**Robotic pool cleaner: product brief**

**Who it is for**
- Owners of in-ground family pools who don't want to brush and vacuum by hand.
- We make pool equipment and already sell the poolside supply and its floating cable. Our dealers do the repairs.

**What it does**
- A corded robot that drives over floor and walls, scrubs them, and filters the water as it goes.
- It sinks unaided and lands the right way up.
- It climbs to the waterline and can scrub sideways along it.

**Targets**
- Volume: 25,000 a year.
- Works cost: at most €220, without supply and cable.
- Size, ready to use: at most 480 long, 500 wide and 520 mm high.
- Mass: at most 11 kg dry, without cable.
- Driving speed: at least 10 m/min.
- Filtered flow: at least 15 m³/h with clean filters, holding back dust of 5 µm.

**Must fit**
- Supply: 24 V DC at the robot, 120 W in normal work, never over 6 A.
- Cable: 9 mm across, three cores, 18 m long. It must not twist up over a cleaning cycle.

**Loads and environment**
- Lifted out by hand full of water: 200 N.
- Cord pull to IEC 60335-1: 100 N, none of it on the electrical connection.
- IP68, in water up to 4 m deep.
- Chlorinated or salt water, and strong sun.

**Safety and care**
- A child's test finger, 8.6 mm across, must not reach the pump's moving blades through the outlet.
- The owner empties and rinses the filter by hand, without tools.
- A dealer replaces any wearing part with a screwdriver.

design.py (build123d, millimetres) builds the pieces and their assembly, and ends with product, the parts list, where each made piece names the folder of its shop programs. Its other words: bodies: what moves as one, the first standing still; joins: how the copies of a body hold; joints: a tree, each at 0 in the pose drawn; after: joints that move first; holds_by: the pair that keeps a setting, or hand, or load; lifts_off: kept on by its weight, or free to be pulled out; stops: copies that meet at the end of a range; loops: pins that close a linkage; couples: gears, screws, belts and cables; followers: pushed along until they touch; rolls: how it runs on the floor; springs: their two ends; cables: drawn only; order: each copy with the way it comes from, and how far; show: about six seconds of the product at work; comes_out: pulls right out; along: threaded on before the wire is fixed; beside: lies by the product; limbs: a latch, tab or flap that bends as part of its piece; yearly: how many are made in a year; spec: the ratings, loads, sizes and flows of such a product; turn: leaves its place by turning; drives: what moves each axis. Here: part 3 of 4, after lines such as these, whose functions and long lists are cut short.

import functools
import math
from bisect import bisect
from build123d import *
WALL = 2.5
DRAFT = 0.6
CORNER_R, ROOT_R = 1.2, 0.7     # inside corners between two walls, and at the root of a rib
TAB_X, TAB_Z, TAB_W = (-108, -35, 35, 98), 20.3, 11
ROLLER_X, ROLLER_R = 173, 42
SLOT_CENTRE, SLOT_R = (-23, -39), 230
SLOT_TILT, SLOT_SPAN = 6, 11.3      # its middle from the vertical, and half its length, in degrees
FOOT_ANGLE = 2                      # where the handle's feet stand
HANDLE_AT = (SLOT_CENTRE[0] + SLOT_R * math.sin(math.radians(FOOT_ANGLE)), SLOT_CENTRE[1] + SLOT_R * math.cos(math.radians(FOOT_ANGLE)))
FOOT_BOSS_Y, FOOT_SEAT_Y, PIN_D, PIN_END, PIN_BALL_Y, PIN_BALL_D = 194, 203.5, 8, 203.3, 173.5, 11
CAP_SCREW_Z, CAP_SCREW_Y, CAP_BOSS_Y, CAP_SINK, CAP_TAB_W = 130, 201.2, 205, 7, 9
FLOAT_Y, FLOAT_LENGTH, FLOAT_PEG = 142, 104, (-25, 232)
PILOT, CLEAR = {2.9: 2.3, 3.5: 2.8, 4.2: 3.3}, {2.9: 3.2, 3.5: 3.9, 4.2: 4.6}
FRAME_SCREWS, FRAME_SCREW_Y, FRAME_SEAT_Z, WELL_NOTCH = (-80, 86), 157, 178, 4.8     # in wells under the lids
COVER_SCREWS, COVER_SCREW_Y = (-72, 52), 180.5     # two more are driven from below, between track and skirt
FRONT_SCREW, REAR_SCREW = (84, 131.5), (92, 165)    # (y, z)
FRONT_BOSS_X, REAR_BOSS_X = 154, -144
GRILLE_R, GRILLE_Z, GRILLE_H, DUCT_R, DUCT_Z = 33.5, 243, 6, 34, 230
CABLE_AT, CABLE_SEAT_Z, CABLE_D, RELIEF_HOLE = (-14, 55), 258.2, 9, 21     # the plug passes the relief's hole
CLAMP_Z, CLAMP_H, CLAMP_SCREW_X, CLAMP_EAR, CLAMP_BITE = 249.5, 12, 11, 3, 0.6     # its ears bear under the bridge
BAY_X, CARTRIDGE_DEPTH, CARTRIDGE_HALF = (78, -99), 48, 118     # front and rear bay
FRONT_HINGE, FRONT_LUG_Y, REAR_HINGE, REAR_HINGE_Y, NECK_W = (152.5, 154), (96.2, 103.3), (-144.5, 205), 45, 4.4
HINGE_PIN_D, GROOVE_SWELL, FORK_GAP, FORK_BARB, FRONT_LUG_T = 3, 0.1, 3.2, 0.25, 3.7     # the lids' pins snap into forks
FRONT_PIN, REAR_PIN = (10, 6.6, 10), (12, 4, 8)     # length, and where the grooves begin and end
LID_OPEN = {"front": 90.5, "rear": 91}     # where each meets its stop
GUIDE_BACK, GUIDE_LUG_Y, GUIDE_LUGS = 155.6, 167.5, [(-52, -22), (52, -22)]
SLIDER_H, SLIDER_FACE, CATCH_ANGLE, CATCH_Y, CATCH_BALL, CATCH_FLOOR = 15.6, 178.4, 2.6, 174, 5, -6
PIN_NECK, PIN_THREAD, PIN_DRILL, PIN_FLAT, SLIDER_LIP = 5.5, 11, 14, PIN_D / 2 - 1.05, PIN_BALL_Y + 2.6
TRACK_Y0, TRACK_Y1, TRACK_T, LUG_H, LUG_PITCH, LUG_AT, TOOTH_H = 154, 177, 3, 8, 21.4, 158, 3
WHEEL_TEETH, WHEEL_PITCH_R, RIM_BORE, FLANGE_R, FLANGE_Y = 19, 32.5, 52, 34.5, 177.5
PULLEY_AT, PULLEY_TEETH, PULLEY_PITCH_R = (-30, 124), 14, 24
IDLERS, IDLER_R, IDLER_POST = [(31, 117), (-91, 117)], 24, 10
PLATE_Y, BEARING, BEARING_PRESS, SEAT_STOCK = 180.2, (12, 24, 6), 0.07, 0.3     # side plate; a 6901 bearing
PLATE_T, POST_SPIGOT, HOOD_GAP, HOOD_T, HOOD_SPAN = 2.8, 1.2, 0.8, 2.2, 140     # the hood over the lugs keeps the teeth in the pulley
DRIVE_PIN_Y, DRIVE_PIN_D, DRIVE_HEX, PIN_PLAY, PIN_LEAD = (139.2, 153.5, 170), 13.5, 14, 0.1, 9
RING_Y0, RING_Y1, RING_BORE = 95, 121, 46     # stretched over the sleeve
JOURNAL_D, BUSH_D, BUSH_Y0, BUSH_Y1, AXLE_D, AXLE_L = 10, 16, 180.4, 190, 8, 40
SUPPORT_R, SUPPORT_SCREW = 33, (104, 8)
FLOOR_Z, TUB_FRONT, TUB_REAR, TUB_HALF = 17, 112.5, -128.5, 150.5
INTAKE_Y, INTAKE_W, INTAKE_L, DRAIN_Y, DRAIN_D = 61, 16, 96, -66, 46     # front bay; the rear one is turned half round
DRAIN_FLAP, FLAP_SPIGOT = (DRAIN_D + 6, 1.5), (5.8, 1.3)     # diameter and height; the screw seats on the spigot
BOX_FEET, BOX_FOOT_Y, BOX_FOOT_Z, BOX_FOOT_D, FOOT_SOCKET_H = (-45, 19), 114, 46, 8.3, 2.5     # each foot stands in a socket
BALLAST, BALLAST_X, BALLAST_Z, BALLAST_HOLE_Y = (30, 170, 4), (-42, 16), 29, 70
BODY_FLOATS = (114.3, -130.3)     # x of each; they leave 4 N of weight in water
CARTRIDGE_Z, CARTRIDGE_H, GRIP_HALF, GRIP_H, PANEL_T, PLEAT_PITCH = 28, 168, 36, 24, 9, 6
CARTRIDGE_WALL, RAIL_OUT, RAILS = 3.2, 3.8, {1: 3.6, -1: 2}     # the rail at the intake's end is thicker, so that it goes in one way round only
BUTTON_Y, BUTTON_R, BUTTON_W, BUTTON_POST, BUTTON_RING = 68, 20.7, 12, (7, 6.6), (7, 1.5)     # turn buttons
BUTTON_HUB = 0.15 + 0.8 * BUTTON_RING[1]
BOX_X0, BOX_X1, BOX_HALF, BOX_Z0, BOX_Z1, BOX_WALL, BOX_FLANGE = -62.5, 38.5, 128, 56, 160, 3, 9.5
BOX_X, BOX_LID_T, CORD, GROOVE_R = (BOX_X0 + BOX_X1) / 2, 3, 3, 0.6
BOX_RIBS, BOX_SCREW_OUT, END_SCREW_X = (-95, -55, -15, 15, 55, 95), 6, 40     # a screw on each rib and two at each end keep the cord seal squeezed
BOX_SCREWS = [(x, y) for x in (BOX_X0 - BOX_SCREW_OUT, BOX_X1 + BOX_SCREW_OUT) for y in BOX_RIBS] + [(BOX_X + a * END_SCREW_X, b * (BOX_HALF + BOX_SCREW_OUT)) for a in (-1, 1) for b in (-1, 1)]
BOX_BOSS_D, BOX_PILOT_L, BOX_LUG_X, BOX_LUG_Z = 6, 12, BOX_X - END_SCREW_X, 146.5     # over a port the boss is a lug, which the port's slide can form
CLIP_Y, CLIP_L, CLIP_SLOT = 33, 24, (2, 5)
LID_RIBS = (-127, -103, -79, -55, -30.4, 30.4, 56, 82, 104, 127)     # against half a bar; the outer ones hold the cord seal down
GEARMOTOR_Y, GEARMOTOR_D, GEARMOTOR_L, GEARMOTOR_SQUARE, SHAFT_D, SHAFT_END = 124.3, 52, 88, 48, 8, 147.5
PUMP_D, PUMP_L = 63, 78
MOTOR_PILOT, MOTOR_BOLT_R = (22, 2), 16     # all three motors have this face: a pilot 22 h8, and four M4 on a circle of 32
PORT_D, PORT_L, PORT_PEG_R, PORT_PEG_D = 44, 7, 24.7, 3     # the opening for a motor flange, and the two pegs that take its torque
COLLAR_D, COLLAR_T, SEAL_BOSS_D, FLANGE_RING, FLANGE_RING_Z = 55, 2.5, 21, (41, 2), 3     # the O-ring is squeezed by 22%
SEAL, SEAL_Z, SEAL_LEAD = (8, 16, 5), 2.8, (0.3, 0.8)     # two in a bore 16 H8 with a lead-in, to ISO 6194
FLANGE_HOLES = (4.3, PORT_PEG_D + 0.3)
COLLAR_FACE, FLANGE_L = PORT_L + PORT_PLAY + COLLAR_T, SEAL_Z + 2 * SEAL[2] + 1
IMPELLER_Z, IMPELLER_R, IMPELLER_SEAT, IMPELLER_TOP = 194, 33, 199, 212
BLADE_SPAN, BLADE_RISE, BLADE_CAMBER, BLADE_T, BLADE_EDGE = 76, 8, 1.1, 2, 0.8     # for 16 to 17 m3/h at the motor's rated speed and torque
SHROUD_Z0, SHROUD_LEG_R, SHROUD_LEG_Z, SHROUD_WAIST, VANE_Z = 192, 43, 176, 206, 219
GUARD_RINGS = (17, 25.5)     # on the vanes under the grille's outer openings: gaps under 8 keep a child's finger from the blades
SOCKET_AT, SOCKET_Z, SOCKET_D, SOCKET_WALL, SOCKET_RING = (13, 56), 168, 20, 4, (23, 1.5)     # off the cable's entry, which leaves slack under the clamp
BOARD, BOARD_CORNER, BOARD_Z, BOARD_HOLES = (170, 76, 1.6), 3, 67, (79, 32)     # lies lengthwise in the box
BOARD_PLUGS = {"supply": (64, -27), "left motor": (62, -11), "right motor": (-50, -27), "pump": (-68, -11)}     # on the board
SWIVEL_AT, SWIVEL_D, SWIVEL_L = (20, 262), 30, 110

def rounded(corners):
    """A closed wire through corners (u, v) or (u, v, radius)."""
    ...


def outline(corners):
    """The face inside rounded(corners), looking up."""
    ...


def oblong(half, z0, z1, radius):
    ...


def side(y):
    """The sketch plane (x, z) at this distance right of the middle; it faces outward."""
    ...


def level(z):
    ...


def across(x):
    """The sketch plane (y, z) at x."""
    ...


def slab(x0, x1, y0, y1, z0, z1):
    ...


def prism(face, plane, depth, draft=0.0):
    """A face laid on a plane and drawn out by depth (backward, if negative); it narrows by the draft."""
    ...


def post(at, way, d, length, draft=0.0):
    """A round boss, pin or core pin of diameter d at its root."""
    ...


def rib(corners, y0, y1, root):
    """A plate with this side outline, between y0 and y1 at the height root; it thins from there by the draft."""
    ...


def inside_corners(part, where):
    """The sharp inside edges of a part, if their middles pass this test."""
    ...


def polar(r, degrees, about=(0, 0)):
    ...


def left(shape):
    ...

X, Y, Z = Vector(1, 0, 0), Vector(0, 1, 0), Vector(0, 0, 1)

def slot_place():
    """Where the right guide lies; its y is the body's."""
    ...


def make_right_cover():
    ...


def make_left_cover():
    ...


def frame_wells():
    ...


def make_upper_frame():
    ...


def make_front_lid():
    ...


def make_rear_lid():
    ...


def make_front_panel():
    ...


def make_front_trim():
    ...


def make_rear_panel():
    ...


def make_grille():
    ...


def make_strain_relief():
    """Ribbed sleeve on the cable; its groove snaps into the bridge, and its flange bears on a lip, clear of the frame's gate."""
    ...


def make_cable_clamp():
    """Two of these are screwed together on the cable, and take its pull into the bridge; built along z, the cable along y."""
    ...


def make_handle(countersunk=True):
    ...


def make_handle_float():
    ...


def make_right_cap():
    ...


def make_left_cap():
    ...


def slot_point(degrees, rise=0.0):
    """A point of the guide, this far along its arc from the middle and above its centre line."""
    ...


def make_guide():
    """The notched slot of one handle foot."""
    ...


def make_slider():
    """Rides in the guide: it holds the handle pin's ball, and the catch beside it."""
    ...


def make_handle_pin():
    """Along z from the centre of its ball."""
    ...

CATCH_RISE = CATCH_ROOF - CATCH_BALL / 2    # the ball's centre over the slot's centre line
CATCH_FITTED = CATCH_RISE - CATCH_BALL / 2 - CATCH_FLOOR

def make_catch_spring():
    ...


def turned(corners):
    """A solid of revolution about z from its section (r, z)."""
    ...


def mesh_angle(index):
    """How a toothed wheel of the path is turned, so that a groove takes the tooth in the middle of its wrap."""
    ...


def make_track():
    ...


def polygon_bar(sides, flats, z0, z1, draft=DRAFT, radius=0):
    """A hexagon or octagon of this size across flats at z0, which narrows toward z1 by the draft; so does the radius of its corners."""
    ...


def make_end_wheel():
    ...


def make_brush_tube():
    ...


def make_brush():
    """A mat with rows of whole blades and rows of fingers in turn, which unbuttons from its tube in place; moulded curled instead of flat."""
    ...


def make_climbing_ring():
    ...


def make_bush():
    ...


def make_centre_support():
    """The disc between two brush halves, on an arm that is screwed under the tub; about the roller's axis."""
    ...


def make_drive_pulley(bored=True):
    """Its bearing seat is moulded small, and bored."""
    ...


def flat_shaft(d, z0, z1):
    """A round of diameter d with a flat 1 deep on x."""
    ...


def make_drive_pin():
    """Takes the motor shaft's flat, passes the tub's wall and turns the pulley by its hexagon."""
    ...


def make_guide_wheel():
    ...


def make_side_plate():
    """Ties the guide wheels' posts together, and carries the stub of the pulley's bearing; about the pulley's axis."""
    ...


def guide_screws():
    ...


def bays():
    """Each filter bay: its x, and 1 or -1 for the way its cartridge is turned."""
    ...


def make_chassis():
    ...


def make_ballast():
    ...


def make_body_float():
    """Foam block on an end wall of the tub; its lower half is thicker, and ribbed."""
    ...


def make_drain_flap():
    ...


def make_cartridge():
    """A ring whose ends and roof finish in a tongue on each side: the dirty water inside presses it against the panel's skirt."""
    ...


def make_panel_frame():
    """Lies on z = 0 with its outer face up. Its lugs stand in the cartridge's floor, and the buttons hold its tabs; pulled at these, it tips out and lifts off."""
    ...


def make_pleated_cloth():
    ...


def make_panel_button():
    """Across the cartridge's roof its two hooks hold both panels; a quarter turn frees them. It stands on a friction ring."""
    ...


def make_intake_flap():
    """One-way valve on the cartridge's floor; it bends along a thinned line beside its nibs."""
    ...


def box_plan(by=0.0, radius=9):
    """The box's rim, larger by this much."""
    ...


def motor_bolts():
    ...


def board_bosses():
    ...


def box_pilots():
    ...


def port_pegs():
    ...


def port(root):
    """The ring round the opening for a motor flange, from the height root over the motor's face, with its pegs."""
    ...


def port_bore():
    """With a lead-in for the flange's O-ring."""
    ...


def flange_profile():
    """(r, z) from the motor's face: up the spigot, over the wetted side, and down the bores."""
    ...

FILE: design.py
@functools.cache
def make_motor_flange():
    """Carries a motor on its pilot and its seals in line with it, takes its screws metal on metal, and its heat into the water; the box's wall lies unclamped between collar and motor."""
    with BuildPart() as flange:
        add(turned([corner for run in flange_profile() for corner in run]))
        with Locations([(*at, COLLAR_FACE) for at in motor_bolts()]):
            Hole(FLANGE_HOLES[0] / 2)
        with Locations([(*at, COLLAR_FACE) for at in port_pegs()]):
            Hole(FLANGE_HOLES[1] / 2)
    return flange.part


@functools.cache
def make_motor_box():
    (x, z), half, face = PULLEY_AT, GEARMOTOR_SQUARE / 2, axle(PULLEY_AT, 1, GEARMOTOR_Y)
    with BuildPart() as end:
        add(face * port(1.7))
        add([slab(x + s * (half - 8), x + s * half, -GEARMOTOR_Y, -GEARMOTOR_Y - 2, z - half - 2, z + half - 1) for s in (1, -1)])      # square seats for the gearmotor
        for s in (1, -1):       # it rests on two ribs until its flange is on
            add(prism(oblong(1.4, -GEARMOTOR_Y - 1.5, 8 - GEARMOTOR_Y, 0), level(BOX_Z0 + BOX_WALL - 0.5), z - half - 0.2 - BOX_Z0 - BOX_WALL + 0.5, DRAFT).moved(Location((x + s * (half - 9), 0, 0))))
    with BuildPart() as box:
        add([prism(box_plan(), level(BOX_Z1), BOX_Z0 - BOX_Z1, DRAFT), prism(box_plan(BOX_FLANGE, 3), level(BOX_Z1), -4.5, 1)])
        fillet(box.edges().group_by(Axis.Z)[0], CORNER_R + BOX_WALL)
        for wall, out in ((BOX_X0, -1), (BOX_X1, 1)):
            add([rib([(wall - 2 * out, BOX_Z1 - 1), (wall + 5 * out, BOX_Z1 - 1), (wall + out, BOX_Z0 + 8), (wall - 2 * out, BOX_Z0 + 8)], y - 1.7, y + 1.7, BOX_Z1) for y in BOX_RIBS])
        fillet(inside_corners(box.part, lambda p: True), ROOT_R)
        add([post((a, b, BOX_Z1 - 4), -Z, BOX_BOSS_D, 7, 1) for a, b in BOX_SCREWS if a != BOX_LUG_X])
        add(prism(box_plan(-BOX_WALL), level(BOX_Z1), BOX_Z0 + BOX_WALL - BOX_Z1, DRAFT), mode=Mode.SUBTRACT)
        fillet(inside_corners(box.part, lambda p: p.Z < BOX_Z0 + BOX_WALL + 0.1), CORNER_R)
        add([end.part, left(end.part)])
        fillet(inside_corners(box.part, lambda p: BOX_HALF - 1.5 < abs(p.Y) < BOX_HALF + 1 and abs(p.Z - z) < PORT_D), ROOT_R)      # roots of the ports
        lug = prism(oblong(BOX_BOSS_D / 2, BOX_LUG_Z, BOX_Z1 - 2, 2), side(BOX_HALF - 1), 1 + BOX_SCREW_OUT + BOX_BOSS_D / 2, DRAFT).moved(Location((BOX_LUG_X, 0, 0)))
        add([lug, left(lug)])
        with BuildSketch(level(BOX_Z1)):    # groove of the cord seal
            add(box_plan(2.7))
            add(box_plan(-1.2), mode=Mode.SUBTRACT)
        extrude(amount=-0.77 * CORD, mode=Mode.SUBTRACT)
        fillet(inside_corners(box.part, lambda p: abs(p.Z - BOX_Z1 + 0.77 * CORD) < 0.01), GROOVE_R)
        feet = [(a, b) for a in BOX_FEET for b in (-BOX_FOOT_Y, BOX_FOOT_Y)]
        add([post((*at, BOX_FOOT_Z), Z, BOX_FOOT_D, BOX_Z0 - BOX_FOOT_Z, -1) for at in feet] + [post((*at, BOX_Z0 + BOX_WALL), Z, BOX_FOOT_D, 2, 1) for at in feet])
        add([post((*at, BOX_Z0 + BOX_WALL), Z, 6.2, BOARD_Z - BOX_Z0 - BOX_WALL, 1) for at in board_bosses()])
        fillet(inside_corners(box.part, lambda p: abs(p.Z - BOX_Z0) < 0.01), ROOT_R)
        holes = [post((*at, BOX_FOOT_Z), Z, PILOT[4.2], 12) for at in feet] + [post((*at, BOARD_Z), -Z, PILOT[2.9], 8.7) for at in board_bosses()] + box_pilots()
        add([*holes, face * port_bore(), left(face * port_bore())], mode=Mode.SUBTRACT)
    return box.part


def shroud_legs():
    return [polar(SHROUD_LEG_R, 45 + 90 * k) for k in range(4)]


@functools.cache
def make_box_lid():
    top = BOX_Z1 + BOX_LID_T
    with BuildPart() as lid:
        add(prism(box_plan(BOX_FLANGE, 3), level(BOX_Z1), BOX_LID_T, 1))
        add([prism(oblong(CLIP_L / 2 + 1, 0, 2, 0.5), Plane(place.position + Z * BOX_LID_T, x_dir=place.x_axis.direction), 1).moved(Location(place.y_axis.direction * -2.2)) for place in clip_places()])      # beads that the clips snap over
        for y in LID_RIBS:
            add(prism(outline([(BOX_X0, y - 1.3), (BOX_X1, y - 1.3), (BOX_X1, y + 1.3), (BOX_X0, y + 1.3)]), level(top), 12, 1))
        add([PUMP * port(BOX_LID_T), post((*SOCKET_AT, top), Z, 38.5, SOCKET_Z - top, 1), *(post((*at, top), Z, 7.6, SHROUD_LEG_Z - top, 1) for at in shroud_legs())])
        fillet(inside_corners(lid.part, lambda p: abs(p.Z - top) < 0.01 and BOX_X0 - 0.1 < p.X < BOX_X1 + 0.1 and abs(p.Y) < BOX_HALF + 1), ROOT_R)
        add([PUMP * port_bore(), post((*SOCKET_AT, SOCKET_Z), Z, 37, 10, -20)], mode=Mode.SUBTRACT)
        add([post((*SOCKET_AT, SOCKET_Z), -Z, SOCKET_D + 0.3, 5), post((*SOCKET_AT, BOX_Z1), Z, 33, SOCKET_Z - SOCKET_WALL - BOX_Z1, 1)], mode=Mode.SUBTRACT)      # for an M20 panel socket and its nut
        fillet(inside_corners(lid.part, lambda p: abs(p.Z - SOCKET_Z + SOCKET_WALL) < 0.01), CORNER_R)
        bore, cord = SOCKET_RING
        add(make_ring(bore - 0.2, bore + 2.7 * cord, cord).moved(Location((*SOCKET_AT, SOCKET_Z - 0.77 * cord))), mode=Mode.SUBTRACT)
        add([post((*at, SHROUD_LEG_Z), -Z, PILOT[3.5], 12.5) for at in shroud_legs()] + [post((*at, BOX_Z1), Z, CLEAR[2.9], 4) for at in BOX_SCREWS], mode=Mode.SUBTRACT)
    return lid.part


def clip_places():
    """On the flange's edge, with y pointing away from the box."""
    spots = [((BOX_X1 + BOX_FLANGE, y), -90) for y in (-CLIP_Y, CLIP_Y)] + [((BOX_X0 - BOX_FLANGE, y), 90) for y in (-CLIP_Y, CLIP_Y)] + [((BOX_X + 22, s * (BOX_HALF + BOX_FLANGE)), 90 - s * 90) for s in (1, -1)]
    return [Location((*at, BOX_Z1), (0, 0, turn)) for at, turn in spots]


def clip_slots():
    """They part a clip's skirt into three fingers."""
    width, depth = CLIP_SLOT
    return [slab(x - width / 2, x + width / 2, -0.5, 2.5, depth - 14, -15) for x in (-CLIP_L / 6, CLIP_L / 6)]


@functools.cache
def make_box_clip():
    top = BOX_LID_T + 1
    section = outline([(-5.5, -4.45), (0.1, -4.45), (0.1, top), (-2.2, top), (-2.25, top - 0.8), (-3.6, top - 0.8), (-5.5, top + 0.5), (-5.5, top + 1.7), (1.9, top + 1.7, 1.5), (1.9, -14, 0.6), (0.1, -14, 0.6), (0.1, -6.3), (-5.5, -6.3)])
    with BuildPart() as clip:
        add([prism(section, across(0), way * CLIP_L / 2, DRAFT) for way in (1, -1)])
        add(clip_slots(), mode=Mode.SUBTRACT)
    return clip.part


def blade_station(share):
    """This share of the way back from a blade's leading edge: its angle, the height of its middle, and its thickness."""
    bow = 4 * share * (1 - share)
    return -BLADE_SPAN * share, IMPELLER_Z + BLADE_EDGE / 2 + BLADE_RISE * share - BLADE_CAMBER * bow, BLADE_EDGE + (BLADE_T - BLADE_EDGE) * bow


def radial_loft(r0, r1, stations):
    """A solid round z, between two radii, through stations (angle, lower z, upper z)."""
    return Solid.make_loft([(Plane.XZ * rounded([(r0, z0), (r1, z0), (r1, z1), (r0, z1)])).rotate(Axis.Z, angle) for angle, z0, z1 in stations])


@functools.cache
def make_impeller():
    """Three cambered blades that throw the water up when it turns anticlockwise, as seen from above."""
    stations = [(angle, z - t / 2, z + t / 2) for angle, z, t in (blade_station(k / 8) for k in range(9))]
    blade = radial_loft(7.5, IMPELLER_R + 1, stations) & post((0, 0, IMPELLER_Z - 1), Z, 2 * IMPELLER_R, IMPELLER_TOP - IMPELLER_Z)
    with BuildPart() as impeller:
        add(turned([(5.8, IMPELLER_Z - 1), (8.1, IMPELLER_Z - 1), (8.2, IMPELLER_Z + BLADE_RISE / 2), (8.1, IMPELLER_TOP - 2.5), (6.5, IMPELLER_TOP), (2.2, IMPELLER_TOP), (2.2, IMPELLER_TOP - 3), (2.9, IMPELLER_TOP - 3), (2.9, IMPELLER_SEAT), (5.7, IMPELLER_SEAT)]))
        with PolarLocations(0, 3):
            add(blade)
        add(prism(flat_shaft(SHAFT_D + 0.02, -1, 0).faces().sort_by(Axis.Z)[-1], level(IMPELLER_TOP - 3), IMPELLER_SEAT - IMPELLER_TOP + 3, -DRAFT), mode=Mode.SUBTRACT)
    return impeller.part


@functools.cache
def make_impeller_guide():
    r, top = DUCT_R, DUCT_Z - 0.3
    with BuildPart() as guide:
        add(turned([(r + 1.4, SHROUD_Z0), (r + 2.4, SHROUD_Z0), (r + 2.6, SHROUD_WAIST), (r + 2.3, top), (r + 0.15, top), (r, VANE_Z), (r + 0.26, SHROUD_Z0 + 3)]))
        add([post((*at, SHROUD_WAIST), -Z, 11.8, SHROUD_WAIST - SHROUD_LEG_Z, 1) for at in shroud_legs()])
        with PolarLocations(0, 4, 45):
            add(prism(outline([(r + 1.5, -1.4), (SHROUD_LEG_R - 4.5, -1.4), (SHROUD_LEG_R - 4.5, 1.4), (r + 1.5, 1.4)]), level(SHROUD_WAIST), -10, 1))
        with PolarLocations(0, 5):      # vanes that take the swirl out
            add(prism(outline([(3, -1.1), (r + 1.2, -1.1), (r + 1.2, 1.1), (3, 1.1)]), level(VANE_Z), top - VANE_Z - 1, 1))
        add([post((0, 0, VANE_Z), Z, 2 * ring + 1.5, 7, 1) - post((0, 0, VANE_Z), Z, 2 * ring - 1.5, 7, -1) for ring in GUARD_RINGS])
        add(post((0, 0, VANE_Z), Z, 8.4, GRILLE_Z - VANE_Z, 1))
        add([post((*at, SHROUD_WAIST), -Z, 7.9, SHROUD_WAIST - SHROUD_LEG_Z - WALL, 1).fuse(post((*at, SHROUD_LEG_Z), Z, CLEAR[3.5], 4)) for at in shroud_legs()] + [post((0, 0, VANE_Z), Z, PILOT[3.5], 30)], mode=Mode.SUBTRACT)
    return guide.part


@functools.cache
def make_controller_board():
    with BuildPart() as board:
        with BuildSketch():
            RectangleRounded(*BOARD[:2], BOARD_CORNER)
            with GridLocations(2 * BOARD_HOLES[0], 2 * BOARD_HOLES[1], 2, 2):
                Circle(1.6, mode=Mode.SUBTRACT)
        extrude(amount=BOARD[2])
    return board.part


# ================================================================ bought parts

def motor_pilot():
    r, high = MOTOR_PILOT[0] / 2 - 0.015, MOTOR_PILOT[1]
    return turned([(0, 0), (r, 0), (r, high - 0.4), (r - 0.4, high), (0, high)])


def motor_shaft(z0, flat, end):
    """Its end is chamfered and its flat runs out in a ramp, so that the seals' lips pass."""
    r = SHAFT_D / 2
    return turned([(0, z0), (r, z0), (r, end - 1.2), (r - 0.6, end), (0, end)]) - prism(outline([(r + 0.5, flat - 2.4), (r - 1, flat), (r - 1, end + 1), (r + 0.5, end + 1)]), side(r), -2 * r)


@functools.cache
def make_gearmotor():
    """Square flange, planetary gearhead, motor and Hall sensor cap; its face is at z = 0."""
    r = GEARMOTOR_D / 2
    with BuildPart() as motor:
        with BuildSketch():
            RectangleRounded(GEARMOTOR_SQUARE, GEARMOTOR_SQUARE, 4)
        extrude(amount=-9)
        add(motor_pilot())
        add(turned([(0, -9), (r - 2, -9), (r - 2, -36), (r, -36), (r, 6 - GEARMOTOR_L, 2), (r - 6, 6 - GEARMOTOR_L), (r - 6, -GEARMOTOR_L, 1.5), (0, -GEARMOTOR_L)]))
        add([post((0, 0, -20), Z, SHAFT_D + 0.04, 25), *(post((*at, 0), -Z, 4, 9) for at in motor_bolts())], mode=Mode.SUBTRACT)
    return motor.part


@functools.cache
def make_gearmotor_shaft():
    flat = DRIVE_PIN_Y[0] - GEARMOTOR_Y - 0.2
    with BuildPart() as shaft:
        add(motor_shaft(-20, flat, SHAFT_END - GEARMOTOR_Y))
    return shaft.part


@functools.cache
def make_pump_motor():
    r = PUMP_D / 2
    with BuildPart() as motor:
        add(turned([(0, -PUMP_L), (13, -PUMP_L, 1.5), (13, 4 - PUMP_L), (r, 4 - PUMP_L, 3), (r, 14 - PUMP_L), (r - 0.6, 14 - PUMP_L), (r - 0.6, -10), (r, -10), (r, 0, 1.5), (0, 0)]))
        add(motor_pilot())
        add([post((0, 0, -68), Z, SHAFT_D + 0.04, 75), post((0, 0, -14), -Z, 34, 44), *(post((*at, 0), -Z, 4, 9) for at in motor_bolts())], mode=Mode.SUBTRACT)
    return motor.part


@functools.cache
def make_pump_rotor():
    seat, end = IMPELLER_SEAT - 0.3 - BOX_Z1, IMPELLER_TOP - 3 - BOX_Z1
    with BuildPart() as rotor:
        add([motor_shaft(-68, seat, end), post((0, 0, -14.1), -Z, 33, 43.8)])
        add(post((0, 0, end), -Z, 4, 11), mode=Mode.SUBTRACT)
    return rotor.part


@functools.cache
def make_lip_seal():
    """Its rubber jacket is 0.25 over the bore, as ISO 6194 has it."""
    bore, outside, width = SEAL[0] / 2, (SEAL[1] + 0.25) / 2, SEAL[2] / 2
    with BuildPart() as seal:
        add(turned([(bore + 0.8, 0), (outside, 0), (outside, 2 * width), (outside - 1.2, 2 * width), (outside - 1.2, 1.3), (bore + 1.6, 1.3), (bore + 1.6, 4.4), (bore + 0.5, 4.4), (bore - 0.1, 3.4)]))
    return seal.part


@functools.cache
def make_cord_seal():
    with BuildPart() as cord:
        path = box_plan(0.75).outer_wire()
        with BuildSketch(Plane(path.position_at(0), z_dir=path.tangent_at(0))):
            Circle(CORD / 2)
        sweep(path=path)
    return cord.part


@functools.cache
def make_socket():
    with BuildPart() as socket:
        add(turned([(0, -13), (SOCKET_D / 2, -13), (SOCKET_D / 2, 0), (15, 0), (15, 2.5), (8, 2.5), (8, -9), (0, -9)]))
        add([post((*polar(4, 120 * k), -13), -Z, 1.6, 4) for k in range(3)])
    return socket.part


@functools.cache
def make_socket_nut():
    with BuildPart() as nut:
        add(polygon_bar(6, 24, 0, -5, 0))
        Hole(SOCKET_D / 2)
    return nut.part


@functools.cache
def make_o_ring(bore, cord):
    with BuildPart() as ring:
        Torus((bore + cord) / 2, cord / 2)
    return ring.part


@functools.cache
def make_plug():
    with BuildPart() as plug:
        add(turned([(0, -8), (8, -8), (8, 2.5), (10, 2.5), (10, 13, 1), (7.5, 13), (7, 22), (0, 22)]))
    return plug.part


@functools.cache
def make_swivel_body():
    r = SWIVEL_D / 2
    with BuildPart() as body:
        add(turned([(0, 0), (7, 0), (8, 12), (r, 16, 4), (r, SWIVEL_L - 20, 2), (6.05, SWIVEL_L - 20), (6.05, 50), (8.1, 50), (8.1, 40), (0, 40)]))
    return body.part


@functools.cache
def make_swivel_rotor():
    with BuildPart() as rotor:
        add(turned([(0, 40.05), (8, 40.05), (8, 49.95), (6, 49.95), (6, SWIVEL_L - 19.9), (12, SWIVEL_L - 19.9), (12, SWIVEL_L - 11, 2), (7.5, SWIVEL_L - 11), (7, SWIVEL_L), (0, SWIVEL_L)]))
    return rotor.part


@functools.cache
def make_ring(inside, outside, width):
    with BuildPart() as part:
        with BuildSketch():
            Circle(outside / 2)
            Circle(inside / 2, mode=Mode.SUBTRACT)
        extrude(amount=width)
    return part.part


@functools.cache
def make_bearing_inner():
    return make_ring(BEARING[0], 15.8, BEARING[2])


@functools.cache
def make_bearing_outer():
    r, width = BEARING[1] / 2, BEARING[2]
    with BuildPart() as part:
        add(turned([(7.95, 0.3), (r - 1.9, 0.3), (r - 1.9, 0), (r, 0), (r, width), (r - 1.9, width), (r - 1.9, width - 0.3), (7.95, width - 0.3)]))
    return part.part


@functools.cache
def make_catch_ball():
    with BuildPart() as ball:
        Sphere(CATCH_BALL / 2)
    return ball.part


@functools.cache
def make_dowel(d, length):
    with BuildPart() as pin:
        Cylinder(d / 2, length, align=(Align.CENTER, Align.CENTER, Align.MIN))
        chamfer(pin.edges().filter_by(GeomType.CIRCLE), d / 10)
    return pin.part


@functools.cache
def make_grooved_pin(length, start, end):
    """Three ridges, thrown up beside its grooves, bite into the lid."""
    r = HINGE_PIN_D / 2
    with BuildPart() as pin:
        add(make_dowel(HINGE_PIN_D, length))
        with PolarLocations(0, 3):
            add(prism(outline([(r - 0.2, start + 0.4), (r + GROOVE_SWELL / 2, start + 1), (r + GROOVE_SWELL / 2, end - 1), (r - 0.2, end)]), side(0.15), -0.3))
    return pin.part


@functools.cache
def make_screw(d, length):
    """Pan head with a cross recess; a whole d is a machine screw, the others form their own thread."""
    head, high, point, tip = (2 * d, 0.775 * d, 0.12 * d, 0.39 * d) if d == int(d) else (1.9 * d, 0.83 * d, 0.8 * d, 0.1 * d)
    with BuildPart() as screw:
        add(turned([(0, -length), (tip, -length), (d / 2, point - length), (d / 2, 0), (head / 2, 0), (head / 2, 0.55 * high), (0.32 * head, high), (0, high)]))
        with BuildSketch(level(high)):
            Rectangle(d, 0.22 * d)
            Rectangle(0.22 * d, d)
        extrude(amount=-0.55 * high, mode=Mode.SUBTRACT)
    return screw.part


@functools.cache
def make_countersunk_screw(d, length):
    with BuildPart() as screw:
        add(turned([(0, -length), (0.1 * d, -length), (d / 2, 0.8 * d - length), (d / 2, -d / 2), (d, 0), (0, 0)]))
        with BuildSketch():
            Rectangle(d, 0.22 * d)
            Rectangle(0.22 * d, d)
        extrude(amount=-0.4 * d, mode=Mode.SUBTRACT)
    return screw.part


# ================================================================ places

SIDES = (1, -1)     # right, left
NAMES = {1: "right", -1: "left"}
ROLLERS = [(end, way) for end in (1, -1) for way in SIDES]     # front right, front left, rear right, rear left
HANDLE = Location((HANDLE_AT[0], 0, HANDLE_AT[1]))
BOARD_PLACE = Location((BOX_X, 0, BOARD_Z), (0, 0, 90))
SWIVEL = Location((*SWIVEL_AT, SWIVEL_D / 2), (0, 90, 0))
LID_TOP = BOX_Z1 + BOX_LID_T
PUMP = Location((0, 0, BOX_Z1))
WASHER_T, BONDED_T = 0.8, 1


def axle(at, way, y=0.0, turn=0.0):
    """On the cross axis through at = (x, z), y from the middle, with z pointing out of the right (1) or left (-1) side."""
    return Location(Plane((at[0], -way * y, at[1]), x_dir=X, z_dir=-way * Y)) * Location((0, 0, 0), (0, 0, way * turn))


def driven(at, way):
    """A screw whose head bears at this point, and whose shank points that way."""
    return Location(Plane(at, z_dir=-way))


def roller(end, way):
    return axle((end * ROLLER_X, ROLLER_R), way, 0, mesh_angle(0 if end > 0 else 4))


def pulley(way, y=0.0):
    return axle(PULLEY_AT, way, y, mesh_angle(2))


def half_turn(way):
    return Location((0, 0, 0), (0, 0, 90 - 90 * way))


def slider_place(way):
    return Location((HANDLE_AT[0], 0, HANDLE_AT[1]), (0, FOOT_ANGLE, 0)) * half_turn(way)


def catch_place(way, rise):
    x, z = slot_point(CATCH_ANGLE, CATCH_FLOOR)
    return slider_place(way) * Location((x, -CATCH_Y, z + rise))


def bay_place(x, turn):
    return Location((x, 0, CARTRIDGE_Z)) * half_turn(turn)


def flap_place(x, turn):
    return bay_place(x, turn) * Location((0, INTAKE_Y, CARTRIDGE_WALL + 0.15))


def panel_places():
    return [bay_place(*bay) * Location(Plane((s * (CARTRIDGE_DEPTH / 2 - PANEL_T), 0, 0), x_dir=s * Y, z_dir=s * X)) for bay in bays() for s in (1, -1)]


def button_places(rise=0.0):
    return [bay_place(*bay) * Location((0, s * BUTTON_Y, CARTRIDGE_H + rise)) for bay in bays() for s in (1, -1)]


def motor_faces(rise=0.0):
    """Of the right and the left gearmotor, and of the pump motor; z points out of the box."""
    return [face * Location((0, 0, rise)) for face in (*(axle(PULLEY_AT, way, GEARMOTOR_Y) for way in SIDES), PUMP)]


def motor_screws(rise):
    return [face * Location((*at, COLLAR_FACE + rise)) for face in motor_faces() for at in motor_bolts()]


def clamp_places():
    return [axle((CABLE_AT[0], CLAMP_Z - CLAMP_H / 2), 1, -CABLE_AT[1]) * Location((0, 0, 0), (0, turn, 0)) for turn in (0, 180)]


if __name__ == "__main__":
    assembly = Compound(children=[
        Location() * make_chassis(),  # Chassis-1
        Location() * make_right_cover(),  # Right cover-1
        Location() * make_left_cover(),  # Left cover-1
        Location() * make_upper_frame(),  # Upper frame-1
        Location() * make_front_lid(),  # Front lid-1
        Location() * make_rear_lid(),  # Rear lid-1
        Location() * make_front_panel(),  # Front panel-1
        Location() * make_front_trim(),  # Front trim-1
        Location() * make_rear_panel(),  # Rear panel-1
        Location((0, 0, GRILLE_Z)) * make_grille(),  # Grille-1
        Location((*CABLE_AT, CABLE_SEAT_Z)) * make_strain_relief(),  # Strain relief-1
        *[place * make_cable_clamp() for place in clamp_places()],  # Cable clamp
        *[axle(FRONT_HINGE, way, FRONT_LUG_Y[1] - 0.1 - FRONT_PIN[0]) * make_grooved_pin(*FRONT_PIN) for way in SIDES],  # Front hinge pin
        *[axle(REAR_HINGE, way, REAR_HINGE_Y - REAR_PIN[0] / 2) * make_grooved_pin(*REAR_PIN) for way in SIDES],  # Rear hinge pin
        *[Location((x, 0, 0)) * half_turn(math.copysign(1, x)) * make_body_float() for x in BODY_FLOATS],  # Body float
        *[Location((x, 0, BALLAST_Z)) * make_ballast() for x in BALLAST_X],  # Ballast
        *[Location((x, turn * DRAIN_Y, FLOOR_Z - DRAIN_FLAP[1])) * make_drain_flap() for x, turn in bays()],  # Drain flap

        HANDLE * make_handle(),  # Handle-1
        HANDLE * make_right_cap(),  # Right cap-1
        HANDLE * make_left_cap(),  # Left cap-1
        *[HANDLE * Location((0, -way * FLOAT_Y, 0)) * make_handle_float() for way in SIDES],  # Handle float
        *[axle(HANDLE_AT, way, PIN_BALL_Y) * make_handle_pin() for way in SIDES],  # Handle pin
        *[slot_place() * half_turn(way) * make_guide() for way in SIDES],  # Handle guide
        *[slider_place(way) * make_slider() for way in SIDES],  # Slider
        *[catch_place(way, 0) * make_catch_spring() for way in SIDES],  # Catch spring
        *[catch_place(way, CATCH_RISE - CATCH_FLOOR) * make_catch_ball() for way in SIDES],  # Catch ball

        *[Location((0, -way * (TRACK_Y0 + TRACK_Y1) / 2, 0)) * make_track() for way in SIDES],  # Track
        *[roller(*r) * make_end_wheel() for r in ROLLERS],  # End wheel
        *[roller(*r) * make_brush_tube() for r in ROLLERS],  # Brush tube
        *[roller(*r) * make_brush() for r in ROLLERS],  # Brush
        *[roller(*r) * make_climbing_ring() for r in ROLLERS],  # Climbing ring
        *[roller(*r) * make_bush() for r in ROLLERS],  # Bush
        *[Location((end * ROLLER_X, 0, ROLLER_R)) * half_turn(end) * make_centre_support() for end in (1, -1)],  # Centre support
        *[axle((end * ROLLER_X, ROLLER_R), 1, -AXLE_L / 2) * make_dowel(AXLE_D, AXLE_L) for end in (1, -1)],  # Centre axle
        *[pulley(way) * make_drive_pulley() for way in SIDES],  # Drive pulley
        *[pulley(way) * make_drive_pin() for way in SIDES],  # Drive pin
        *[pulley(way, FLANGE_Y + 2 - BEARING[2]) * make_bearing_outer() for way in SIDES],  # Bearing outer ring
        *[pulley(way, FLANGE_Y + 2 - BEARING[2]) * make_bearing_inner() for way in SIDES],  # Bearing inner ring
        *[axle(at, way) * make_guide_wheel() for at in IDLERS for way in SIDES],  # Guide wheel
        *[Location((PULLEY_AT[0], 0, PULLEY_AT[1])) * half_turn(way) * axle((0, 0), 1) * make_side_plate() for way in SIDES],  # Side plate

        Location() * make_motor_box(),  # Motor box-1
        Location() * make_box_lid(),  # Box lid-1
        Location((0, 0, BOX_Z1 - 0.385 * CORD)) * make_cord_seal(),  # Cord seal-1
        *[place * make_box_clip() for place in clip_places()],  # Box clip
        BOARD_PLACE * make_controller_board(),  # Controller board-1
        *[axle(PULLEY_AT, way, GEARMOTOR_Y) * make_gearmotor() for way in SIDES],  # Gearmotor
        *[pulley(way, GEARMOTOR_Y) * make_gearmotor_shaft() for way in SIDES],  # Gearmotor shaft
        *[face * make_motor_flange() for face in motor_faces()],  # Motor flange
        *[face * make_o_ring(*FLANGE_RING) for face in motor_faces(FLANGE_RING_Z)],  # Flange seal
        *[face * make_lip_seal() for k in (1, 0) for face in motor_faces(SEAL_Z + k * SEAL[2])],  # Lip seal
        PUMP * make_pump_motor(),  # Pump motor-1
        PUMP * make_pump_rotor(),  # Pump rotor-1
        Location() * make_impeller(),  # Impeller-1
        Location() * make_impeller_guide(),  # Impeller guide-1
        Location((*SOCKET_AT, SOCKET_Z)) * make_socket(),  # Cable socket-1
        Location((*SOCKET_AT, SOCKET_Z - 0.385 * SOCKET_RING[1])) * make_o_ring(*SOCKET_RING),  # Socket seal-1
        Location((*SOCKET_AT, SOCKET_Z - SOCKET_WALL)) * make_socket_nut(),  # Socket nut-1
        Location((*SOCKET_AT, SOCKET_Z)) * make_plug(),  # Cable plug-1
        SWIVEL * make_swivel_body(),  # Swivel body-1
        SWIVEL * make_swivel_rotor(),  # Swivel rotor-1

        *[bay_place(*bay) * make_cartridge() for bay in bays()],  # Cartridge

        *[place * make_panel_frame() for place in panel_places()],  # Panel frame
        *[place * make_pleated_cloth() for place in panel_places()],  # Pleated cloth
        *[flap_place(*bay) * make_intake_flap() for bay in bays()],  # Intake flap
        *[place * make_panel_button() for place in button_places()],  # Panel button
        *[place * make_o_ring(*BUTTON_RING) for place in button_places(BUTTON_HUB - 0.4 * BUTTON_RING[1])],  # Button ring

        *[place * Location((0, 0, -0.12)) * make_ring(3.9, 7, BONDED_T + 0.24) for place in motor_screws(0)],  # Sealing washer
        *[Location((x, turn * DRAIN_Y, FLOOR_Z - FLAP_SPIGOT[1] - WASHER_T)) * make_ring(4.3, 9, WASHER_T) for x, turn in bays()],  # Flap washer
        *[place * make_screw(4, 16) for place in motor_screws(BONDED_T)[:8]],  # Gearmotor screw
        *[place * make_screw(4, 16) for place in motor_screws(BONDED_T)[8:]],  # Pump screw
        *[place * make_ring(4.3, 9, WASHER_T) for place in button_places(BUTTON_POST[1])],  # Button washer
        *[place * make_screw(3.5, 9.5) for place in button_places(BUTTON_POST[1] + WASHER_T)],  # Button screw
        *[place * Location((-CLAMP_SCREW_X, 0, CLAMP_EAR)) * make_screw(3.5, 13) for place in clamp_places()],  # Clamp screw
        driven((0, 0, IMPELLER_TOP), -Z) * make_screw(4, 12),  # Impeller screw-1
        *[axle(HANDLE_AT, way, FOOT_SEAT_Y) * make_ring(4.3, 12, 1) for way in SIDES],  # Pin washer
        *[axle(HANDLE_AT, way, FOOT_SEAT_Y + 1) * make_screw(4, 10) for way in SIDES],  # Pin screw
        *[driven((*at, BOARD_Z + BOARD[2]), -Z) * make_screw(2.9, 9.5) for at in board_bosses()],  # Board screw
        *[driven((*at, LID_TOP), -Z) * make_screw(2.9, 13) for at in BOX_SCREWS],  # Box screw
        *[driven((*at, SHROUD_LEG_Z + WALL), -Z) * make_screw(3.5, 13) for at in shroud_legs()],  # Shroud screw
        driven((0, 0, GRILLE_Z + WALL), -Z) * make_screw(3.5, 13),  # Grille screw-1
        *[driven((x, turn * DRAIN_Y, FLOOR_Z - FLAP_SPIGOT[1] - WASHER_T), Z) * make_screw(3.5, 9.5) for x, turn in bays()],  # Flap screw
        *[driven((end * SUPPORT_SCREW[0], way * SUPPORT_SCREW[1], FLOOR_Z - 3.55), Z) * make_screw(3.5, 13) for end, way in ROLLERS],  # Support screw
        *[axle(at, way, GUIDE_LUG_Y + 3) * make_screw(3.5, 13) for way in SIDES for at in guide_screws()],  # Guide screw
        *[driven((x + 2 * math.copysign(1, x), way * y, z), -X * math.copysign(1, x)) * make_screw(3.5, 13) for x, (y, z) in ((FRONT_BOSS_X, FRONT_SCREW), (REAR_BOSS_X, REAR_SCREW)) for way in SIDES],  # Panel screw
        *[HANDLE * driven((0, -way * CAP_SCREW_Y, CAP_SCREW_Z), -way * Y) * make_countersunk_screw(3.5, 16) for way in SIDES],  # Cap screw
        *[driven((x, y, BOX_FOOT_Z - WALL), Z) * make_screw(4.2, 13) for x in BOX_FEET for y in (-BOX_FOOT_Y, BOX_FOOT_Y)],  # Foot screw
        *[driven((x, y, FRAME_SEAT_Z + WALL), -Z) * make_screw(4.2, 38) for x, y in frame_wells()],  # Frame screw
        *[axle(at, way, PLATE_Y + PLATE_T) * make_screw(4.2, 16) for way in SIDES for at in IDLERS],  # Plate screw
        *[driven((x, y, BALLAST_Z + BALLAST[2]), -Z) * make_screw(4.2, 13) for x in BALLAST_X for y in (-BALLAST_HOLE_Y, BALLAST_HOLE_Y)],  # Ballast screw
        *[driven((x, -way * COVER_SCREW_Y, TAB_Z), Z) * make_screw(3.5, 13) for way in SIDES for x in COVER_SCREWS],  # Lower cover screw
    ])


# ================================================================ product

WHITE, BLUE, GREY, BLACK, STEEL = "#f1f2f4 plastic", "#0f3a80 plastic", "#a9adb1 plastic", "#1a1b1d plastic", "stainless steel"
POM = "acetal (POM)"
MADE = {
    "Chassis": ("ABS", WHITE), "Right cover": ("ASA", WHITE), "Left cover": ("ASA", WHITE), "Upper frame": ("ASA", BLUE), "Front lid": ("ASA", WHITE), "Rear lid": ("ASA", WHITE),
    "Front panel": ("ASA", WHITE), "Front trim": ("ASA", GREY), "Rear panel": ("ASA", BLUE), "Grille": ("ASA", BLUE), "Strain relief": ("rubber EPDM", "black rubber"), "Cable clamp": ("PP-GF30", BLACK),
    "Body float": ("foam", WHITE), "Ballast": ("stainless steel 316", STEEL), "Drain flap": ("rubber EPDM", "black rubber"),     # all floats are closed-cell polypropylene
    "Handle": ("ASA", WHITE), "Right cap": ("ASA", BLUE), "Left cap": ("ASA", BLUE), "Handle float": ("foam", WHITE),
    "Handle guide": (POM, WHITE), "Slider": (POM, WHITE), "Catch spring": ("stainless steel 316", STEEL),
    "Track": ("TPU", GREY),     # polyether grade, 95 Shore A: the rated 54 N stretch it 1.6%; moulded to the path of its wheels instead of round
    "End wheel": (POM, "#dfe2e4 plastic"), "Brush tube": ("ABS", WHITE), "Brush": ("TPE", GREY),
    "Climbing ring": ("foam", "#f6f5ef plastic"),     # open-cell PVA sponge
    "Bush": (POM, WHITE), "Centre support": (POM, "#dfe2e4 plastic"), "Drive pulley": (POM, WHITE), "Drive pin": ("stainless steel 316", STEEL),
    "Guide wheel": (POM, WHITE), "Side plate": ("PC", "clear"),
    "Motor box": ("PP-GF30", BLACK), "Box lid": ("PP-GF30", BLACK), "Box clip": (POM, WHITE), "Controller board": ("FR4", "green plastic"),
    "Motor flange": ("stainless steel 316", STEEL), "Impeller": ("PA6-GF30", BLACK), "Impeller guide": ("ABS", WHITE),
    "Cartridge": ("PP", WHITE), "Panel frame": ("ABS", BLACK), "Panel button": (POM, WHITE), "Intake flap": ("silicone", GREY),
}
STANDARD = {
    "Centre axle": "ISO2338 8x40", "Catch ball": "BALL 5", "Bearing outer ring": "BEARING 6901", "Bearing inner ring": "BEARING 6901",
    "Flap washer": "ISO7089 M4", "Button washer": "ISO7089 M4", "Gearmotor screw": "ISO7045 M4x16", "Pump screw": "ISO7045 M4x16", "Impeller screw": "ISO7045 M4x12", "Pin screw": "ISO7045 M4x10",
    "Board screw": "TAPPING 2.9x9.5", "Box screw": "TAPPING 2.9x13", **{f"{name} screw": "TAPPING 3.5x13" for name in ("Shroud", "Grille", "Support", "Guide", "Panel", "Clamp", "Lower cover")}, "Flap screw": "TAPPING 3.5x9.5", "Button screw": "TAPPING 3.5x9.5",
    "Socket seal": "ORING 23x1.5", "Flange seal": "ORING 41x2", "Button ring": "ORING 7x1.5",
    "Foot screw": "TAPPING 4.2x13", "Frame screw": "TAPPING 4.2x38", "Plate screw": "TAPPING 4.2x16", "Ballast screw": "TAPPING 4.2x13",
}
GEARMOTOR = "DC geared motor 52 mm, 24 V 20 W, 40:1, 75 rpm, 1.3 N m, with Hall sensors and a 110 C thermal switch"
PUMP_MOTOR = "pump motor 63 mm, 24 V DC 50 W, 3000 rpm, on two 608 bearings, with a 110 C thermal switch"
CABLE_SWIVEL = "cable swivel with 3-way slip ring, 30 V 10 A, IP68"


def tapped(at, top, depth, d=4, pitch=0.7):
    return {"male": False, "d": d, "pitch": pitch, "from": [*at, top], "to": [*at, top - depth]}


def several(name, *numbers):
    return [f"{name}-{k}" for k in (numbers if len(numbers) > 1 else range(1, numbers[0] + 1))]


def put(what, way=None, travel=0, **more):
    return {"put": [what] if isinstance(what, str) else what, **({"from": list(way), "travel": travel} if way else {}), **more}


def each_side(name, travel, per_side=1, inward=False, first=1):
    """Copies that come along the cross axis: the right ones, then the left."""
    return [put([f"{name}-{first + k * per_side + i}" for i in range(per_side)], Y * (way if inward else -way), travel) for k, way in enumerate(SIDES)]


def motor_flange(k):
    """Its seals are pressed in on the bench; then it goes over the shaft, into the wall and onto the motor's pilot."""
    out = motor_faces()[k - 1].z_axis.direction
    return [{"group": f"flange {k}", "steps": [put(f"Motor flange-{k}"), put(f"Lip seal-{k}", -out, 20), put(f"Lip seal-{k + 3}", -out, 20), put(f"Flange seal-{k}", -out, 10)]}, put(f"@flange {k}", out, 55)]


def point(place, *at):
    return list((place * Location(at)).position)


def lead(d, finish, *points):
    return {"d": d, "finish": finish, "through": [["chassis", list(at), list(way)] for at, way in points]}


def plug_top(name):
    return point(BOARD_PLACE, *BOARD_PLUGS[name], BOARD[2] + 9)


def brush_name(end, way):
    return f"{NAMES[way]} {'front' if end > 0 else 'rear'} brush"


def cross_hinge(name, at, y, **more):
    return {"name": name, "type": "hinge", "on": "chassis", "moves": name, "at": [at[0], y, at[1]], "axis": [0, 1, 0], **more}


def opened(bay):
    """What frees the panels of the front (0) or rear (1) cartridge."""
    end = BAY_NAMES[bay]
    return {"handle.turn": 60 if bay else -60, f"{end} lid": LID_OPEN[end], f"{end} cartridge": CARTRIDGE_LIFT, f"button {2 * bay + 1}": 90, f"button {2 * bay + 2}": 90}


SLOT_TRAVEL = {way: [SLOT_TILT - FOOT_ANGLE - SLOT_SPAN + CATCH_ANGLE * (way < 0), SLOT_TILT - FOOT_ANGLE + SLOT_SPAN - CATCH_ANGLE * (way > 0)] for way in SIDES}
BAY_NAMES = ("front", "rear")
LATCH_PRESS = 4     # no finger reaches the latches: their ramps bend them as the lid is pulled
CARTRIDGE_LIFT, PANEL_TILT = 190, 6     # tipped so far, a panel is clear of the roof's tongue and lifts off
HANDLE_SWING = [-105.3, 106.1]      # until it lies on the rear roller, or on the front apron
WHEELS = [(f"{NAMES[way]} {end} guide wheel", at, way) for end, at in zip(BAY_NAMES, IDLERS) for way in SIDES]

product = {
    "name": "Robotic pool cleaner",
    "yearly": 25000,
    "pieces": {
        **{name: {"folder": name.lower().replace(" ", "_"), "material": material, "finish": finish} for name, (material, finish) in MADE.items()},
        **{name: {"bought": size, "finish": "black rubber" if "ORING" in size else STEEL} for name, size in STANDARD.items()},     # A4, the M4 screws with a locking patch; bearings stainless and sealed
        "Front hinge pin": {"bought": "grooved pin ISO 8745 3 x 10, stainless", "finish": STEEL, "material": "stainless steel 316", "grams": 0.6},
        "Rear hinge pin": {"bought": "grooved pin ISO 8742 3 x 12, stainless", "finish": STEEL, "material": "stainless steel 316", "grams": 0.7},
        "Socket nut": {"bought": "lock nut M20 x 1.5, 24 across flats, polyamide", "finish": BLACK, "material": "PA6-GF30", "grams": 1.2, "threads": [tapped((0, 0), 0, 5, SOCKET_D, 1.5)]},
        "Handle pin": {"folder": "handle_pin", "material": "stainless steel 316", "finish": STEEL, "threads": [tapped((0, 0), PIN_END - PIN_BALL_Y, PIN_THREAD)]},
        "Gearmotor": {"bought": GEARMOTOR, "finish": "zinc steel", "material": "steel", "grams": 740, "threads": [tapped(at, 0, 9) for at in motor_bolts()]},
        "Gearmotor shaft": {"bought": GEARMOTOR, "finish": STEEL, "material": "stainless steel 316", "grams": 17},
        "Pump motor": {"bought": PUMP_MOTOR, "finish": "black paint", "material": "steel", "grams": 680, "threads": [tapped(at, 0, 9) for at in motor_bolts()]},
        "Pump rotor": {"bought": PUMP_MOTOR, "finish": STEEL, "material": "stainless steel 316", "grams": 260, "threads": [tapped((0, 0), IMPELLER_TOP - 3 - BOX_Z1, 11)]},
        "Cap screw": {"bought": "countersunk thread-forming screw 3.5 x 16, A4", "finish": STEEL, "material": "stainless steel 316", "grams": 1, "threads": [{"male": True, "d": 3.5, "pitch": -1.6, "from": [0, 0, -2], "to": [0, 0, -16]}]},
        "Pin washer": {"bought": "washer ISO 7093, 4.3 x 12 x 1, A4", "finish": STEEL, "material": "stainless steel 316", "grams": 0.8},
        "Sealing washer": {"bought": "bonded seal M4, self-centring, 7 x 1", "finish": "black rubber", "material": "rubber NBR", "grams": 0.3},
        "Lip seal": {"bought": "rotary shaft lip seal 8x16x5 NBR", "finish": "black rubber", "material": "rubber NBR", "grams": 1.5},
        "Cord seal": {"bought": "O-ring 220x3 NBR", "finish": "black rubber", "material": "rubber NBR", "grams": 6},
        "Cable socket": {"bought": "sealed panel socket M20, 3 poles, 30 V 10 A, IP68", "finish": BLACK, "material": "PA6-GF30", "grams": 6, "threads": [tapped((0, 0), 2.5, 11.5, 16, 1.5), {**tapped((0, 0), -1, 12, SOCKET_D, 1.5), "male": True}]},
        "Cable plug": {"bought": "sealed cable plug with gland and cord grip, 3 poles, 30 V 10 A, IP68", "finish": WHITE, "material": "PA6-GF30", "grams": 12, "threads": [{**tapped((0, 0), 2.5, 10.5, 16, 1.5), "male": True}]},
        "Swivel body": {"bought": CABLE_SWIVEL, "finish": WHITE, "material": POM, "grams": 50},
        "Swivel rotor": {"bought": CABLE_SWIVEL, "finish": WHITE, "material": POM, "grams": 18},
        "Pleated cloth": {"bought": "pleated polyester filter cloth, 2 micron, 226 x 158 x 7", "finish": WHITE, "material": "fabric", "grams": 28},
    },
    "bodies": {
        "chassis": ["Chassis-1"],
        **{f"{NAMES[way]} drive": [f"{name}-{k}" for name in ("Gearmotor shaft", "Drive pin", "Drive pulley", "Bearing outer ring")] for k, way in enumerate(SIDES, 1)},
        **{name: [f"Guide wheel-{k}"] for k, (name, at, way) in enumerate(WHEELS, 1)},
        **{brush_name(*r): [f"{name}-{k}" for name in ("End wheel", "Brush tube", "Brush", "Climbing ring")] for k, r in enumerate(ROLLERS, 1)},
        "impeller": ["Pump rotor-1", "Impeller-1", "Impeller screw-1"],
        "front lid": ["Front lid-1", *several("Front hinge pin", 2)],
        "rear lid": ["Rear lid-1", *several("Rear hinge pin", 2)],
        **{f"{end} cartridge": [f"Cartridge-{k}", f"Intake flap-{k}", *(copy for name in ("ring", "washer", "screw") for copy in several(f"Button {name}", 2 * k - 1, 2 * k))] for k, end in enumerate(BAY_NAMES, 1)},
        **{f"panel {k}": [f"Panel frame-{k}", f"Pleated cloth-{k}"] for k in range(1, 5)},
        **{f"button {k}": [f"Panel button-{k}"] for k in range(1, 5)},
        **{f"{NAMES[way]} slider": [f"Slider-{k}", f"Catch spring-{k}"] for k, way in enumerate(SIDES, 1)},
        **{f"{NAMES[way]} catch": [f"Catch ball-{k}"] for k, way in enumerate(SIDES, 1)},
        "handle": ["Handle-1", "Right cap-1", "Left cap-1", *(copy for name in ("Handle float", "Handle pin", "Pin washer", "Pin screw", "Cap screw") for copy in several(name, 2))],
        "swivel": ["Swivel rotor-1"],
    },
    "joins": [
        ["Front trim-1", "Front panel-1", "snap"], ["Strain relief-1", "Upper frame-1", "snap"], ["Strain relief-1", "Cable clamp-1", "snap"], ["Body float-1", "Chassis-1", "press"], ["Body float-2", "Chassis-1", "press"],
        ["Handle float-1", "Right cap-1", "press"], ["Handle float-2", "Left cap-1", "press"],
        *[[f"{end} hinge pin-{k}", f"{end} lid-1", "press"] for end in ("Front", "Rear") for k in (1, 2)],
        *[[f"{a}-{k}", f"{b}-{k}", "press"] for a, b in (("End wheel", "Brush tube"), ("Brush", "Brush tube"), ("Climbing ring", "Brush")) for k in range(1, 5)],
        *[[f"Bush-{k}", "Chassis-1", "press"] for k in range(1, 5)],
        *[[f"{a}-{k}", f"{b}-{k}", "press"] for a, b in (("Centre axle", "Centre support"), ("Bearing outer ring", "Drive pulley")) for k in (1, 2)],
        *[[f"Lip seal-{k}", f"Motor flange-{(k - 1) % 3 + 1}", "press"] for k in range(1, 7)],
        *[[f"Box clip-{k}", "Box lid-1", "snap"] for k in range(1, 7)],
        *[[f"Pleated cloth-{k}", f"Panel frame-{k}", "glue"] for k in range(1, 5)],
        *[[f"Intake flap-{k}", f"Cartridge-{k}", "snap"] for k in (1, 2)],
    ],
    "joints": [
        *[cross_hinge(f"{NAMES[way]} drive", PULLEY_AT, -way * TRACK_Y0) for way in SIDES],
        *[cross_hinge(name, at, -way * TRACK_Y0) for name, at, way in WHEELS],
        *[cross_hinge(brush_name(end, way), (end * ROLLER_X, ROLLER_R), -way * RING_Y0) for end, way in ROLLERS],
        {"name": "impeller", "type": "hinge", "on": "chassis", "moves": "impeller", "at": [0, 0, IMPELLER_Z], "axis": [0, 0, 1]},
        *[cross_hinge(f"{end} lid", at, 0, axis=[0, turn, 0], range=[0, LID_OPEN[end]], holds_by="hand", after={f"{end} {NAMES[way]} latch": LATCH_PRESS for way in SIDES}) for end, at, turn in zip(BAY_NAMES, (FRONT_HINGE, REAR_HINGE), (1, -1))],
        *[{"name": f"{end} cartridge", "type": "slide", "on": "chassis", "moves": f"{end} cartridge", "at": [x, 0, CARTRIDGE_Z], "axis": [0, 0, 1], "range": [0, CARTRIDGE_LIFT], "comes_out": True, "holds_by": "hand", "after": {f"{end} lid": LID_OPEN[end], "handle.turn": -60 * turn}} for end, (x, turn) in zip(BAY_NAMES, bays())],
        *[{"name": f"button {k}", "type": "hinge", "on": f"{BAY_NAMES[k > 2]} cartridge", "moves": f"button {k}", "at": point(place, 0, 0, 0), "axis": [0, 0, 1], "holds_by": [f"Button ring-{k}", f"Panel button-{k}"]} for k, place in enumerate(button_places(BUTTON_HUB), 1)],
        *[{"name": f"panel {k}", "type": "hinge", "on": f"{BAY_NAMES[k > 2]} cartridge", "moves": f"panel {k}", "at": point(place, 0, CARTRIDGE_WALL, PANEL_T), "axis": list(place.x_axis.direction), "range": [0, PANEL_TILT], "lifts_off": True, "holds_by": "hand", "after": opened(k > 2)} for k, place in enumerate(panel_places(), 1)],
        *[cross_hinge(f"{NAMES[way]} slider", SLOT_CENTRE, -way * PIN_BALL_Y, range=SLOT_TRAVEL[way], holds_by=[f"Catch ball-{k}", f"Handle guide-{k}"]) for k, way in enumerate(SIDES, 1)],      # a 35 N detent on the teeth's tips holds the setting against the floats' lift
        *[{"name": f"{NAMES[way]} catch", "type": "slide", "on": f"{NAMES[way]} slider", "moves": f"{NAMES[way]} catch", "at": point(catch_place(way, CATCH_FITTED), 0, 0, 0), "axis": list(slider_place(way).z_axis.direction), "range": [-1.25, 0.2]} for way in SIDES],
        {"name": "handle", "type": "ball", "on": "right slider", "moves": "handle", "at": [HANDLE_AT[0], -PIN_BALL_Y, HANDLE_AT[1]], "axis": [0, 1, 0], "range": {"tilt": [-13, 13], "lean": [-13, 13], "turn": HANDLE_SWING}, "holds_by": "posed"},      # its floats hold it up in water
        {"name": "swivel", "type": "hinge", "on": "chassis", "moves": "swivel", "at": point(SWIVEL, 0, 0, SWIVEL_L / 2), "axis": [1, 0, 0]},
    ],
    "loops": [{"type": "slot", "between": ["left slider", "handle"], "at": [HANDLE_AT[0], PIN_BALL_Y, HANDLE_AT[1]], "axis": [0, 0, 1], "along": [0, 1, 0]}],
    "stops": [
        *[{"joint": f"{NAMES[way]} slider", "at": end, "between": [f"Slider-{k}", f"Handle guide-{k}"]} for k, way in enumerate(SIDES, 1) for end in SLOT_TRAVEL[way]],
        *[{"joint": f"{end} lid", "at": 0, "between": [f"{end.capitalize()} lid-1", "Upper frame-1"]} for end in BAY_NAMES],
        *[{"joint": f"{end} lid", "at": LID_OPEN[end], "between": [f"{end.capitalize()} lid-1", stop]} for end, stop in zip(BAY_NAMES, ("Front trim-1", "Upper frame-1"))],
        *[{"joint": "handle.turn", "at": end, "between": ["Handle-1", stop]} for end, stop in zip(HANDLE_SWING, ("Climbing ring-3", "Front panel-1"))],
        *[{"joint": f"panel {k}", "at": end, "between": [f"Panel frame-{k}", f"Cartridge-{(k + 1) // 2}"]} for k in range(1, 5) for end in (0, PANEL_TILT)],
        *[{"joint": f"{end} cartridge", "at": 0, "between": [f"Cartridge-{k}", "Chassis-1"]} for k, end in enumerate(BAY_NAMES, 1)],
    ],
    "couples": [
        *[{"follows": brush_name(end, way), "drive": f"{NAMES[way]} drive", "between": [f"End wheel-{k}", f"Drive pulley-{2 - k % 2}"], "belt": f"Track-{2 - k % 2}"} for k, (end, way) in enumerate(ROLLERS, 1)],
        *[{"follows": name, "drive": f"{NAMES[way]} drive", "between": [f"Guide wheel-{k}", f"Drive pulley-{2 - k % 2}"], "belt": f"Track-{2 - k % 2}", "crossed": True} for k, (name, at, way) in enumerate(WHEELS, 1)],
    ],
    "followers": [{"joint": f"{NAMES[way]} catch", "between": [f"Catch ball-{k}", f"Handle guide-{k}"], "toward": 1} for k, way in enumerate(SIDES, 1)],
    "springs": [{"copy": f"Catch spring-{k}", "from": [f"{NAMES[way]} slider", point(catch_place(way, 0), 0, 0, 0)], "to": [f"{NAMES[way]} catch", point(catch_place(way, CATCH_FITTED), 0, 0, 0)]} for k, way in enumerate(SIDES, 1)],
